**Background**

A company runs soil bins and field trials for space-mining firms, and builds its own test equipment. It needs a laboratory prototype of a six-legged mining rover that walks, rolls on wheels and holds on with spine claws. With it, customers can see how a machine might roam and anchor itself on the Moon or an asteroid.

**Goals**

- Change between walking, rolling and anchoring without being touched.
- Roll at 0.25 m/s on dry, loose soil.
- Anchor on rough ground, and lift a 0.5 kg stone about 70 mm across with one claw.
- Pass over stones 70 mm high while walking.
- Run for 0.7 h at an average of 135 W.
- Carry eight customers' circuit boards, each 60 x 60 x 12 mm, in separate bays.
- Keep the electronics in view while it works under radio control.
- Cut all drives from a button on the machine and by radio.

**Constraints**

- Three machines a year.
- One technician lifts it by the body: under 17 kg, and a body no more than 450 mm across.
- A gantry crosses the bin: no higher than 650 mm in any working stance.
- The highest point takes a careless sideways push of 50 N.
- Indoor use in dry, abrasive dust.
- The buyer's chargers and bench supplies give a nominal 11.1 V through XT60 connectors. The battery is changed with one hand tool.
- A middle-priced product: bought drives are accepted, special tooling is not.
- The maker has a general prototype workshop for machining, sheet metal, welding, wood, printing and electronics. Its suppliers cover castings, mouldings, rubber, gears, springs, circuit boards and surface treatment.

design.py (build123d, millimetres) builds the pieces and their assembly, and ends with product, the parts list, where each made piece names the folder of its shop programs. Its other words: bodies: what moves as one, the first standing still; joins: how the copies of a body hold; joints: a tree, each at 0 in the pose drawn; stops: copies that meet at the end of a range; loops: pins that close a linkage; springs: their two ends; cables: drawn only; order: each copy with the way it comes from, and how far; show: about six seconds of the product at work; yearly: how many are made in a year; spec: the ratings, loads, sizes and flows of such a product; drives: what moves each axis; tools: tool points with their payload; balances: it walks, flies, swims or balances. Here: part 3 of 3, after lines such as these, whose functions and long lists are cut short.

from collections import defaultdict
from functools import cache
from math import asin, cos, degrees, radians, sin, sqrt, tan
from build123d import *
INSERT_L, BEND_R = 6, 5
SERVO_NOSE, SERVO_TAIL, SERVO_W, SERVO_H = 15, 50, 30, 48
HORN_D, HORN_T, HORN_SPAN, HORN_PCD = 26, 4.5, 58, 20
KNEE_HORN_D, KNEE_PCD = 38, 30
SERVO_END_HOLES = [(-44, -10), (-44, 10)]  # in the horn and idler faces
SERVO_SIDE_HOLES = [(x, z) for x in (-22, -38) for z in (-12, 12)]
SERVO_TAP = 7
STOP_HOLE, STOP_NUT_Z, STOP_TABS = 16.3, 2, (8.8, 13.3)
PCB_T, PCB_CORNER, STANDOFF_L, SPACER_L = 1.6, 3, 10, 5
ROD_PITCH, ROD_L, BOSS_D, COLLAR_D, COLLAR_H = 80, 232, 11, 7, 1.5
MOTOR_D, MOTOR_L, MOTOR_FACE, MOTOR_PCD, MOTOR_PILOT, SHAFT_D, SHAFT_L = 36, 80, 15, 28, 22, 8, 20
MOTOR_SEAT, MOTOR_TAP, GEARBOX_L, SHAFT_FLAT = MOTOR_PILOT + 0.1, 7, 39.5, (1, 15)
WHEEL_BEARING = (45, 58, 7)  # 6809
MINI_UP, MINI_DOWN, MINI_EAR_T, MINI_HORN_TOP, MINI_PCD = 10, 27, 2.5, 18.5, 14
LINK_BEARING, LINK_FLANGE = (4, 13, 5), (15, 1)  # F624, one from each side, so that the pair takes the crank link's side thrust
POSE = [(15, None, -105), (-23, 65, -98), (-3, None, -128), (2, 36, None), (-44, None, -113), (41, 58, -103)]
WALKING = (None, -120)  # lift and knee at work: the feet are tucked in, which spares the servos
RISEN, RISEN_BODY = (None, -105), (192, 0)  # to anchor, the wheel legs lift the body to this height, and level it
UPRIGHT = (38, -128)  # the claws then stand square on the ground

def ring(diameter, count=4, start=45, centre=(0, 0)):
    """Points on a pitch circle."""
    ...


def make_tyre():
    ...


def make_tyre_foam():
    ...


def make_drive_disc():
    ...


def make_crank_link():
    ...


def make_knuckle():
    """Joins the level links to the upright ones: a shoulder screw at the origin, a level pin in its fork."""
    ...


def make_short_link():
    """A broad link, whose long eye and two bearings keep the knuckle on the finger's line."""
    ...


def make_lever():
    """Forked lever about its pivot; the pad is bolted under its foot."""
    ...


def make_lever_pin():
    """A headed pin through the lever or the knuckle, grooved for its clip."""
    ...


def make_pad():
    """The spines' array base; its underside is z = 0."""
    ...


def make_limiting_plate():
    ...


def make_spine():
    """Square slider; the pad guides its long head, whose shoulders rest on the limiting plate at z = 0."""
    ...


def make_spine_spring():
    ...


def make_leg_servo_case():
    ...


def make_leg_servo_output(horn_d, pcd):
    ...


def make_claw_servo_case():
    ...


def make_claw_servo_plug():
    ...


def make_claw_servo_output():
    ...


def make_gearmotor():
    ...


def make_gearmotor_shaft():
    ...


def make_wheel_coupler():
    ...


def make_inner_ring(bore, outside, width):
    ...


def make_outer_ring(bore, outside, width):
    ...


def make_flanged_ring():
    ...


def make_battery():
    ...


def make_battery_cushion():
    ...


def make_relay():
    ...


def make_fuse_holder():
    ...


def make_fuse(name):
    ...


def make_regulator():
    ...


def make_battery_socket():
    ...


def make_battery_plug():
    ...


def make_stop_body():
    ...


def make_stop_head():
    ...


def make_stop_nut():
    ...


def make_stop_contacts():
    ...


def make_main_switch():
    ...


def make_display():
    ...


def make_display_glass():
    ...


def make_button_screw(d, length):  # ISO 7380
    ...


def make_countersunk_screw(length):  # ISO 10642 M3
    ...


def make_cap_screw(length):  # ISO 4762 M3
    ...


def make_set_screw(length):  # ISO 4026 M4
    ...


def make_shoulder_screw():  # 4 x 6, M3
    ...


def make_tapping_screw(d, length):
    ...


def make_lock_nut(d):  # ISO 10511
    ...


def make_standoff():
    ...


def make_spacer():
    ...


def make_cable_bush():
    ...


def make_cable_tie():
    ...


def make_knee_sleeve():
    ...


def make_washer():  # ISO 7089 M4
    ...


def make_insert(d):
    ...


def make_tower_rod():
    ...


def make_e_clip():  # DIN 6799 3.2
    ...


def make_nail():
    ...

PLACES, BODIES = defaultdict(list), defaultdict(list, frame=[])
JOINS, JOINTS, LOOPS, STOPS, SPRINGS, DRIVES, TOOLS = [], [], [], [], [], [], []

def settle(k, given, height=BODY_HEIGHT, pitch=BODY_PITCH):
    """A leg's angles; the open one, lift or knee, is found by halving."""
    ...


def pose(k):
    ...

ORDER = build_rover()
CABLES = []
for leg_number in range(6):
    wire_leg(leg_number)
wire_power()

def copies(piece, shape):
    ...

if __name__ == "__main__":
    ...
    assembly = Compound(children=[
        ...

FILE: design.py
        *copies("Drive disc", make_drive_disc()),  # Drive disc
        *copies("Crank link", make_crank_link()),  # Crank link
        *copies("Knuckle", make_knuckle()),  # Knuckle
        *copies("Short link", make_short_link()),  # Short link
        *copies("Lever", make_lever()),  # Lever
        *copies("Lever pin", make_lever_pin()),  # Lever pin
        *copies("Pad", make_pad()),  # Pad
        *copies("Limiting plate", make_limiting_plate()),  # Limiting plate
        *copies("Spine", make_spine()),  # Spine
        *copies("Spine spring", make_spine_spring()),  # Spine spring
        *copies("Leg servo case", make_leg_servo_case()),  # Leg servo case
        *copies("Leg servo output", make_leg_servo_output(HORN_D, HORN_PCD)),  # Leg servo output
        *copies("Knee servo output", make_leg_servo_output(KNEE_HORN_D, KNEE_PCD)),  # Knee servo output
        *copies("Claw servo case", make_claw_servo_case()),  # Claw servo case
        *copies("Claw servo output", make_claw_servo_output()),  # Claw servo output
        *copies("Claw servo plug", make_claw_servo_plug()),  # Claw servo plug
        *copies("Gearmotor", make_gearmotor()),  # Gearmotor
        *copies("Gearmotor shaft", make_gearmotor_shaft()),  # Gearmotor shaft
        *copies("Wheel coupler", make_wheel_coupler()),  # Wheel coupler
        *copies("Wheel bearing inner ring", make_inner_ring(*WHEEL_BEARING)),  # Wheel bearing inner ring
        *copies("Wheel bearing outer ring", make_outer_ring(*WHEEL_BEARING)),  # Wheel bearing outer ring
        *copies("Link bearing inner ring", make_inner_ring(*LINK_BEARING)),  # Link bearing inner ring
        *copies("Link bearing outer ring", make_flanged_ring()),  # Link bearing outer ring
        *copies("Tyre", make_tyre()),  # Tyre
        *copies("Tyre foam", make_tyre_foam()),  # Tyre foam
        *copies("Battery", make_battery()),  # Battery
        *copies("Battery cushion", make_battery_cushion()),  # Battery cushion
        *copies("Battery socket", make_battery_socket()),  # Battery socket
        *copies("Battery plug", make_battery_plug()),  # Battery plug
        *copies("Fuse holder", make_fuse_holder()),  # Fuse holder
        *copies("Main fuse", make_fuse("Main fuse")),  # Main fuse
        *copies("Logic fuse", make_fuse("Logic fuse")),  # Logic fuse
        *copies("Relay", make_relay()),  # Relay
        *copies("Regulator", make_regulator()),  # Regulator
        *copies("Main switch", make_main_switch()),  # Main switch
        *copies("Stop button body", make_stop_body()),  # Stop button body
        *copies("Stop button head", make_stop_head()),  # Stop button head
        *copies("Stop button nut", make_stop_nut()),  # Stop button nut
        *copies("Stop button contacts", make_stop_contacts()),  # Stop button contacts
        *copies("Display", make_display()),  # Display
        *copies("Display glass", make_display_glass()),  # Display glass
        *copies("Button screw M3x8", make_button_screw(3, 8)),  # Button screw M3x8
        *copies("Button screw M4x10", make_button_screw(4, 10)),  # Button screw M4x10
        *copies("Button screw M3x6", make_button_screw(3, 6)),  # Button screw M3x6
        *copies("Button screw M4x20", make_button_screw(4, 20)),  # Button screw M4x20
        *copies("Button screw M4x12", make_button_screw(4, 12)),  # Button screw M4x12
        *copies("Button screw M4x16", make_button_screw(4, 16)),  # Button screw M4x16
        *copies("Button screw M3x10", make_button_screw(3, 10)),  # Button screw M3x10
        *copies("Button screw M3x12", make_button_screw(3, 12)),  # Button screw M3x12
        *copies("Button screw M3x14", make_button_screw(3, 14)),  # Button screw M3x14
        *copies("Countersunk screw M3x10", make_countersunk_screw(10)),  # Countersunk screw M3x10
        *copies("Countersunk screw M3x12", make_countersunk_screw(12)),  # Countersunk screw M3x12
        *copies("Tapping screw 3.5x13", make_tapping_screw(3.5, 13)),  # Tapping screw 3.5x13
        *copies("Tapping screw 2.9x9.5", make_tapping_screw(2.9, 9.5)),  # Tapping screw 2.9x9.5
        *copies("Tapping screw 2.2x6.5", make_tapping_screw(2.2, 6.5)),  # Tapping screw 2.2x6.5
        *copies("Cap screw M3x16", make_cap_screw(16)),  # Cap screw M3x16
        *copies("Set screw M4x5", make_set_screw(5)),  # Set screw M4x5
        *copies("Shoulder screw", make_shoulder_screw()),  # Shoulder screw
        *copies("Lock nut M3", make_lock_nut(3)),  # Lock nut M3
        *copies("Lock nut M4", make_lock_nut(4)),  # Lock nut M4
        *copies("Washer M4", make_washer()),  # Washer M4
        *copies("Insert M3", make_insert(3)),  # Insert M3
        *copies("Insert M4", make_insert(4)),  # Insert M4
        *copies("Tower rod", make_tower_rod()),  # Tower rod
        *copies("E-clip", make_e_clip()),  # E-clip
        *copies("Standoff", make_standoff()),  # Standoff
        *copies("Spacer", make_spacer()),  # Spacer
        *copies("Knee sleeve", make_knee_sleeve()),  # Knee sleeve
        *copies("Cable bush", make_cable_bush()),  # Cable bush

        *copies("Cable tie", make_cable_tie()),  # Cable tie
        *copies("Nail", make_nail()),  # Nail
    ])


def tap(d, start, end, male=False):
    return {"male": male, "d": d, "pitch": {3: 0.5, 4: 0.7, 16: 1}[d], "from": list(start), "to": list(end)}


def horn_taps(pcd):
    return [tap(3, (x, y, s * HORN_SPAN / 2), (x, y, s * (HORN_SPAN / 2 - HORN_T))) for x, y in ring(pcd) for s in (-1, 1)]


def made(folder, material, finish):
    return {"folder": folder, "material": material, "finish": finish}


def unit(name, material, finish, grams, **more):
    return {"bought": name, "material": material, "finish": finish, "grams": grams, **more}


NYLON, PLATE, SHEET = "PA12", "aluminium 6061-T6", "aluminium 5052-H32"
WHITE, BLACK, ANODISED = "white plastic", "black plastic", "black anodised"
TRAY_DYES = {"Blue": "#2f6f9f", "Yellow": "#d8cc86", "Navy": "#22356f", "Green": "#93b57c", "Red": "#c8503f", "Purple": "#574580"}
LEG_SERVO = "dual-shaft serial bus servo 65 x 30 x 48, 12 V, steel gears 600:1, current limit 4.8 A at 15 N m, magnetic encoder, with horn and idler"
CLAW_SERVO = "serial bus servo standard 40 x 20, 12 V, steel gears, 3.9 N m stall, settable torque, magnetic encoder, with round horn"
GEARMOTOR = "planetary gear motor 36 mm, short can, 12 V, 139:1, 43 rpm, 1.5 N m, Hall encoder"
FLANGED_BEARING = "flanged ball bearing F624-2RS, 4 x 13 x 5"
STOP = "emergency stop button 16 mm, 30 mm head, twist release, 1 NC"
TYRE = "model truck tyre 130 x 62 for a 76 rim, chevron tread, with foam insert"
SCREEN = "OLED display module 1.3 inch, I2C, 3.3 V 0.1 W"


def show(*steps):
    angles = {f"{joint} {n}": 0 for joint in ("swing", "lift", "knee") for n in range(1, 7)}
    for seconds, move in steps:
        angles = angles | move
        yield {"move": angles, "seconds": seconds}


def step(swings, stance=WALKING, body=(), raised=0, opened=0):
    """Moves a set of legs to swing angles, with their feet on the floor, or with lift raised and knee opened by so many degrees."""
    move = {}
    for n, swing in swings.items():
        angles = settle(n - 1, (swing, *stance), *body)
        for joint, angle, more, drawn in zip(("swing", "lift", "knee"), angles, (0, raised, opened), pose(n - 1)):
            move[f"{joint} {n}"] = round(angle + more - drawn, 1)
    return move


def grip(angle):
    return {f"grip {n}": angle for n in CLAWS_AS_DRAWN}


CLAWS_AS_DRAWN, WHEELS_AS_DRAWN = ({n: POSE[n - 1][0] for n in legs} for legs in ((1, 3, 5), (2, 4, 6)))
CLAWS_SPREAD, WHEELS_PARALLEL = {1: 0, 3: 12, 5: -12}, {2: -59, 4: 0, 6: 59}


product = {
    "name": "Six-legged space mining rover, laboratory prototype",
    "yearly": 3,
    "pieces": {
        "Bottom plate": made("bottom_plate", SHEET, ANODISED),
        "Middle plate": made("middle_plate", "acrylic", "clear"),
        "Top plate": made("top_plate", "acrylic", "clear"),
        "Hip plate": made("hip_plate", SHEET, ANODISED),
        "Side plate": made("side_plate", NYLON, BLACK),
        "Battery door": made("battery_door", NYLON, WHITE),
        "Switch plate": made("switch_plate", NYLON, BLACK),
        "Body post": made("body_post", PLATE, "aluminium"),
        "Battery holder": made("battery_holder", NYLON, BLACK),
        "Servo board": made("servo_board", "FR4", "black plastic"),
        "Wheel board": made("wheel_board", "FR4", "black plastic"),
        "Controller board": made("controller_board", "FR4", "#2c5a34 plastic"),
        **{f"{colour} tray": made("tray", NYLON, f"{dye} plastic") for colour, dye in TRAY_DYES.items()},
        "Tray pane": made("tray_pane", "acrylic", "clear"),
        "Tower cap": made("tower_cap", NYLON, "#7d8ea3 plastic"),
        "Hip bracket": made("hip_bracket", SHEET, ANODISED),
        "Thigh": made("thigh", NYLON, WHITE),
        "Shin": made("shin", NYLON, WHITE),
        "Wheel bracket": made("wheel_bracket", SHEET, ANODISED),
        "Motor sleeve": made("motor_sleeve", PLATE, ANODISED),
        "Wheel hub": made("wheel_hub", PLATE, "anodised aluminium"),
        "Rim": made("rim", NYLON, BLACK),
        "Claw plate": made("claw_plate", SHEET, ANODISED),
        "Claw post": made("claw_post", PLATE, "aluminium"),
        "Anchor bracket": made("anchor_bracket", NYLON, BLACK),
        "Drive disc": made("drive_disc", PLATE, ANODISED),
        "Crank link": made("crank_link", PLATE, ANODISED),
        "Knuckle": made("knuckle", PLATE, ANODISED),
        "Short link": made("short_link", PLATE, ANODISED),
        "Lever": made("lever", NYLON, BLACK),
        "Lever pin": made("lever_pin", "stainless steel 303", "stainless steel"),
        "Pad": made("pad", NYLON, WHITE),
        "Limiting plate": made("limiting_plate", SHEET, "aluminium"),
        "Spine": made("spine", NYLON, "grey plastic"),
        "Spine spring": made("spine_spring", "stainless steel 304", "stainless steel"),
        "Leg servo case": unit(LEG_SERVO, "aluminium", BLACK, 155, threads=[
            *[tap(3, (x, y, s * SERVO_H / 2), (x, y, s * (SERVO_H / 2 - SERVO_TAP))) for x, y in SERVO_END_HOLES for s in (-1, 1)],
            *[tap(3, (x, s * SERVO_W / 2, z), (x, s * (SERVO_W / 2 - SERVO_TAP), z)) for x, z in SERVO_SIDE_HOLES for s in (-1, 1)]]),
        "Leg servo output": unit(LEG_SERVO, "aluminium", ANODISED, 25, threads=horn_taps(HORN_PCD)),
        "Knee servo output": unit(LEG_SERVO, "aluminium", ANODISED, 40, threads=horn_taps(KNEE_PCD)),
        "Claw servo case": unit(CLAW_SERVO, "aluminium", "dark grey plastic", 66),
        "Claw servo output": unit(CLAW_SERVO, "aluminium", ANODISED, 6, threads=[
            tap(3, (x, y, MINI_HORN_TOP), (x, y, MINI_HORN_TOP - 4)) for x, y in ring(MINI_PCD)]),
        "Claw servo plug": unit("keyed crimp plug, 3 poles, 2.5 pitch, 3 A", "pa66", BLACK, 0.4),
        "Gearmotor": unit(GEARMOTOR, "steel", "blackened steel", 305, threads=[tap(3, (x, y, 0), (x, y, -MOTOR_TAP)) for x, y in ring(MOTOR_PCD)]),
        "Gearmotor shaft": unit(GEARMOTOR, "steel", "steel", 11),
        "Wheel coupler": unit("keyed in-line plug and socket, 6 poles, latched, 5 A", "pa66", WHITE, 3),
        "Wheel bearing inner ring": unit("ball bearing 6809-2RS, 45 x 58 x 7", "bearing steel", "ground steel", 15),
        "Wheel bearing outer ring": unit("ball bearing 6809-2RS, 45 x 58 x 7", "bearing steel", "ground steel", 25),
        "Link bearing inner ring": unit(FLANGED_BEARING, "bearing steel", "ground steel", 0.9),
        "Link bearing outer ring": unit(FLANGED_BEARING, "bearing steel", "ground steel", 2.7),
        "Tyre": unit(TYRE, "rubber", "black rubber", 150),
        "Tyre foam": unit(TYRE, "foam", "grey foam", 15),
        "Battery": unit("lithium polymer battery 3S 11.1 V 10 Ah with protection board and thermistor, 120 A", "lithium polymer", "dark grey plastic", 720),
        "Battery cushion": unit("self-adhesive foam pad 50 x 14 x 8", "foam", "black foam", 0.6),
        "Battery socket": unit("XT60 panel socket, 60 A, 120 A peak", "pa6", "#e0b020 plastic", 7),
        "Battery plug": unit("XT60 plug, 60 A, 120 A peak", "pa6", "#e0b020 plastic", 5),
        "Fuse holder": unit("fuse holder for a maxi and a regular blade fuse, 32 V, 80 A", "pa6", BLACK, 55),
        "Main fuse": unit("maxi blade fuse 60 A, 32 V", "pa6", "blue plastic", 6),
        "Logic fuse": unit("blade fuse 3 A, 32 V", "pa6", "#7a4fa0 plastic", 1.5),
        "Relay": unit("automotive relay 12 V coil with diode, 1 NO, 70 A", "pa6", BLACK, 38),
        "Regulator": unit("step-down regulator module 5 V 3 A, potted", "aluminium", BLACK, 35),
        "Main switch": {"bought": "SWITCH rocker", "finish": BLACK},
        "Stop button body": unit(STOP, "pa6", BLACK, 5, threads=[tap(16, (0, 0, -9.5), (0, 0, -0.5), True)]),
        "Stop button head": unit(STOP, "pa6", "red plastic", 6),
        "Stop button nut": unit(STOP, "pa6", "grey plastic", 1.5, threads=[tap(16, (0, 0, -STOP_NUT_Z - 3.9), (0, 0, -STOP_NUT_Z))]),
        "Stop button contacts": unit(STOP, "pa6", "grey plastic", 5),
        "Display": unit(SCREEN, "FR4", "#24509e plastic", 9),
        "Display glass": unit(SCREEN, "glass", "#9dbbe8 plastic", 3),
        **{name: {"bought": "ISO7380 " + name.split()[-1], "finish": "stainless steel"} for name in PLACES if name.startswith("Button screw")},
        **{name: {"bought": "ISO10642 " + name.split()[-1], "finish": "stainless steel"} for name in PLACES if name.startswith("Countersunk screw")},
        **{name: {"bought": "TAPPING " + name.split()[-1]} for name in PLACES if name.startswith("Tapping screw")},
        "Cap screw M3x16": {"bought": "ISO4762 M3x16"},
        "Set screw M4x5": {"bought": "ISO4026 M4x5"},
        "Shoulder screw": unit("shoulder screw 4 x 6, M3, 12.9", "alloy steel 12.9", "blackened steel", 1.7,
                               threads=[tap(3, (0, 0, -1.5), (0, 0, -7), True)]),
        "Lock nut M3": {"bought": "ISO10511 M3"},
        "Lock nut M4": {"bought": "ISO10511 M4"},
        "Washer M4": {"bought": "ISO7089 M4"},
        "Insert M3": {"bought": f"INSERT M3x{INSERT_L}"},
        "Insert M4": {"bought": f"INSERT M4x{INSERT_L}"},
        "Tower rod": {"bought": f"ROD M4x{ROD_L}"},
        "E-clip": {"bought": "DIN6799 3.2"},
        "Standoff": unit("hexagon standoff M3 x 10, female-female, 5.5 across flats, brass", "brass", "brass", 1.8,
                         threads=[tap(3, (0, 0, z), (0, 0, STANDOFF_L / 2)) for z in (0, STANDOFF_L)]),
        "Spacer": unit("aluminium round spacer M4 x 5, plain, outside 8", "aluminium", "aluminium", 0.48),
        "Knee sleeve": unit("knurled heat-set compression limiter for M3, 3.2 x 6 x 4, brass", "brass", "nickel", 0.7),
        "Cable bush": unit("snap-in nylon cable bush for a 14.3 hole in a 4 panel, bore 11.1", "pa6", BLACK, 0.6),
        "Cable tie": unit("cable tie 2.5 x 100, nylon, 80 N", "pa66", WHITE, 0.3, flexible=True),
        "Nail": unit("headless hardened steel nail 2 x 20", "hardened steel", "steel", 0.43),
    },
    "bodies": dict(BODIES),
    # Machine screws, set screws and tower rods are locked by a nylon patch or a lock nut (liquid locker crazes acrylic); the patch is
    #   left out of their names
    "joins": JOINS,
    # Each joint runs clear through its range; the controller keeps a leg off its neighbours, and a folded claw or wheel off the belly and hip.
    "joints": sorted(JOINTS, key=lambda joint: joint["name"].split()[0] not in ("swing", "lift", "knee")),
    "loops": LOOPS,
    "stops": STOPS,
    "springs": SPRINGS,
    # Leg servo: 19 mN m at 2.7 A, x 600 x 0.73 = 8.4 N m steady; its driver stops at 4.8 A, which a spent pack still gives.
    #   With 15 kg on three feet the worst lift holds 6.5 N m walking, 6.3 rolling, 6.8 risen and 4.0 anchored, the worst knee 5.7;
    #   with the front claw stretched out as it stands here, 8.2 and 6.4. At the estimated 15.7 kg these two are 8.6 and 6.7, so
    #   that lift is past its steady torque.
    # Claw servo: its torque is set to the steady 1.3 N m, so it holds a grip without end; each pad then pulls with 14 N or more.
    #   At stall the crank link's side thrust puts 230 N on each link bearing, of the 490 that it bears.
    # Wheels: they pull 69 N at their steady rating, against about 46 N of rolling resistance in dry sand; 0.29 m/s at most.
    "drives": DRIVES,
    "tools": TOOLS,
    "balances": True,
    # Drive rail: 11.1 V from the pack through the XT60 behind the door, the XT60 on the deck (which also takes a bench supply), the
    #   60 A fuse and the 70 A relay to the servo board, in 6 mm2 silicone wire. It carries 12 A walking, 54 A with all 24 drives at
    #   their steady rating, and 104 A with all at their limit, which the servos end after 2 s; the pack gives 120 A.
    # The relay's coil is fed through the main switch and the stop button, and earthed by the controller. So the switch, the button,
    #   a radio command or a lost link each cut all drives, and only a new command starts them. With no brakes the body then sinks
    #   on to its belly. The pack comes out through its door, on two screws, to be charged.
    # Leg and claw servos, 21: each on its own three-core lead from a 10 A JST VH socket of the servo board, behind its own resettable
    #   fuse, 4 A for a leg and 2 A for a claw. Driver and encoder are inside the servo. Over the third core, a serial bus, each takes
    #   its angle and torque limit and reports angle, current and temperature; it starts limp, and is ramped from where it lies.
    # Wheel motors and their encoders, 3: a six-core cable each, 1 A steady and 3 A at stall from a 5 A H-bridge of the wheel board, whose
    #   1.1 A fuse (it trips at 2.2 A) ends a stall; that board takes the drive rail from a 5 A fuse of the servo board by two cores of
    #   0.75 mm2, and pulls the encoders' outputs up to 3.3 V.
    # Logic rail: pack, 3 A fuse, main switch, regulator, 5 V 0.6 A to the controller board, which makes 3.3 V for its ESP32 and
    #   motion sensor, the encoders and the display. A six-core cable takes the bus and the relay's signal to the servo board and brings
    #   back the drive rail's voltage, and with it the stop button's state; a ribbon carries the wheel board's pulses and encoder signals.
    # A leg's leads cross the swing on its axis, and have a loop of their own at the lift and at the knee, each for the joint's whole range.
    # Each lead ends in a keyed plug, which passes the windows and bushes on its way; those on the boards are not drawn
    "cables": CABLES,
    "order": ORDER,
    "show": list(show(
        (0.4, step(WHEELS_AS_DRAWN)),
        (0.6, step(CLAWS_SPREAD, raised=3, opened=40) | grip(40)),
        (0.4, step(CLAWS_SPREAD) | grip(0)),
        (0.3, step(WHEELS_AS_DRAWN, raised=14, opened=10)),
        (0.4, step(WHEELS_PARALLEL, raised=14, opened=10)),
        (0.3, step(WHEELS_PARALLEL)),
        (0.4, step(CLAWS_SPREAD, raised=3, opened=40) | grip(-30)),
        (1.6, {"wheel 2": -270, "wheel 4": -270, "wheel 6": 270}),
        (0.5, step(WHEELS_PARALLEL, RISEN, RISEN_BODY)),
        (0.5, step(CLAWS_SPREAD, UPRIGHT) | grip(-15)),
        (0.4, step(WHEELS_PARALLEL, RISEN, RISEN_BODY, raised=14)),
        (0.6, grip(15)))),
    "spec": {"grams": 15700, "volts": 11.1, "watts": 135, "run_hours": 0.7},
}
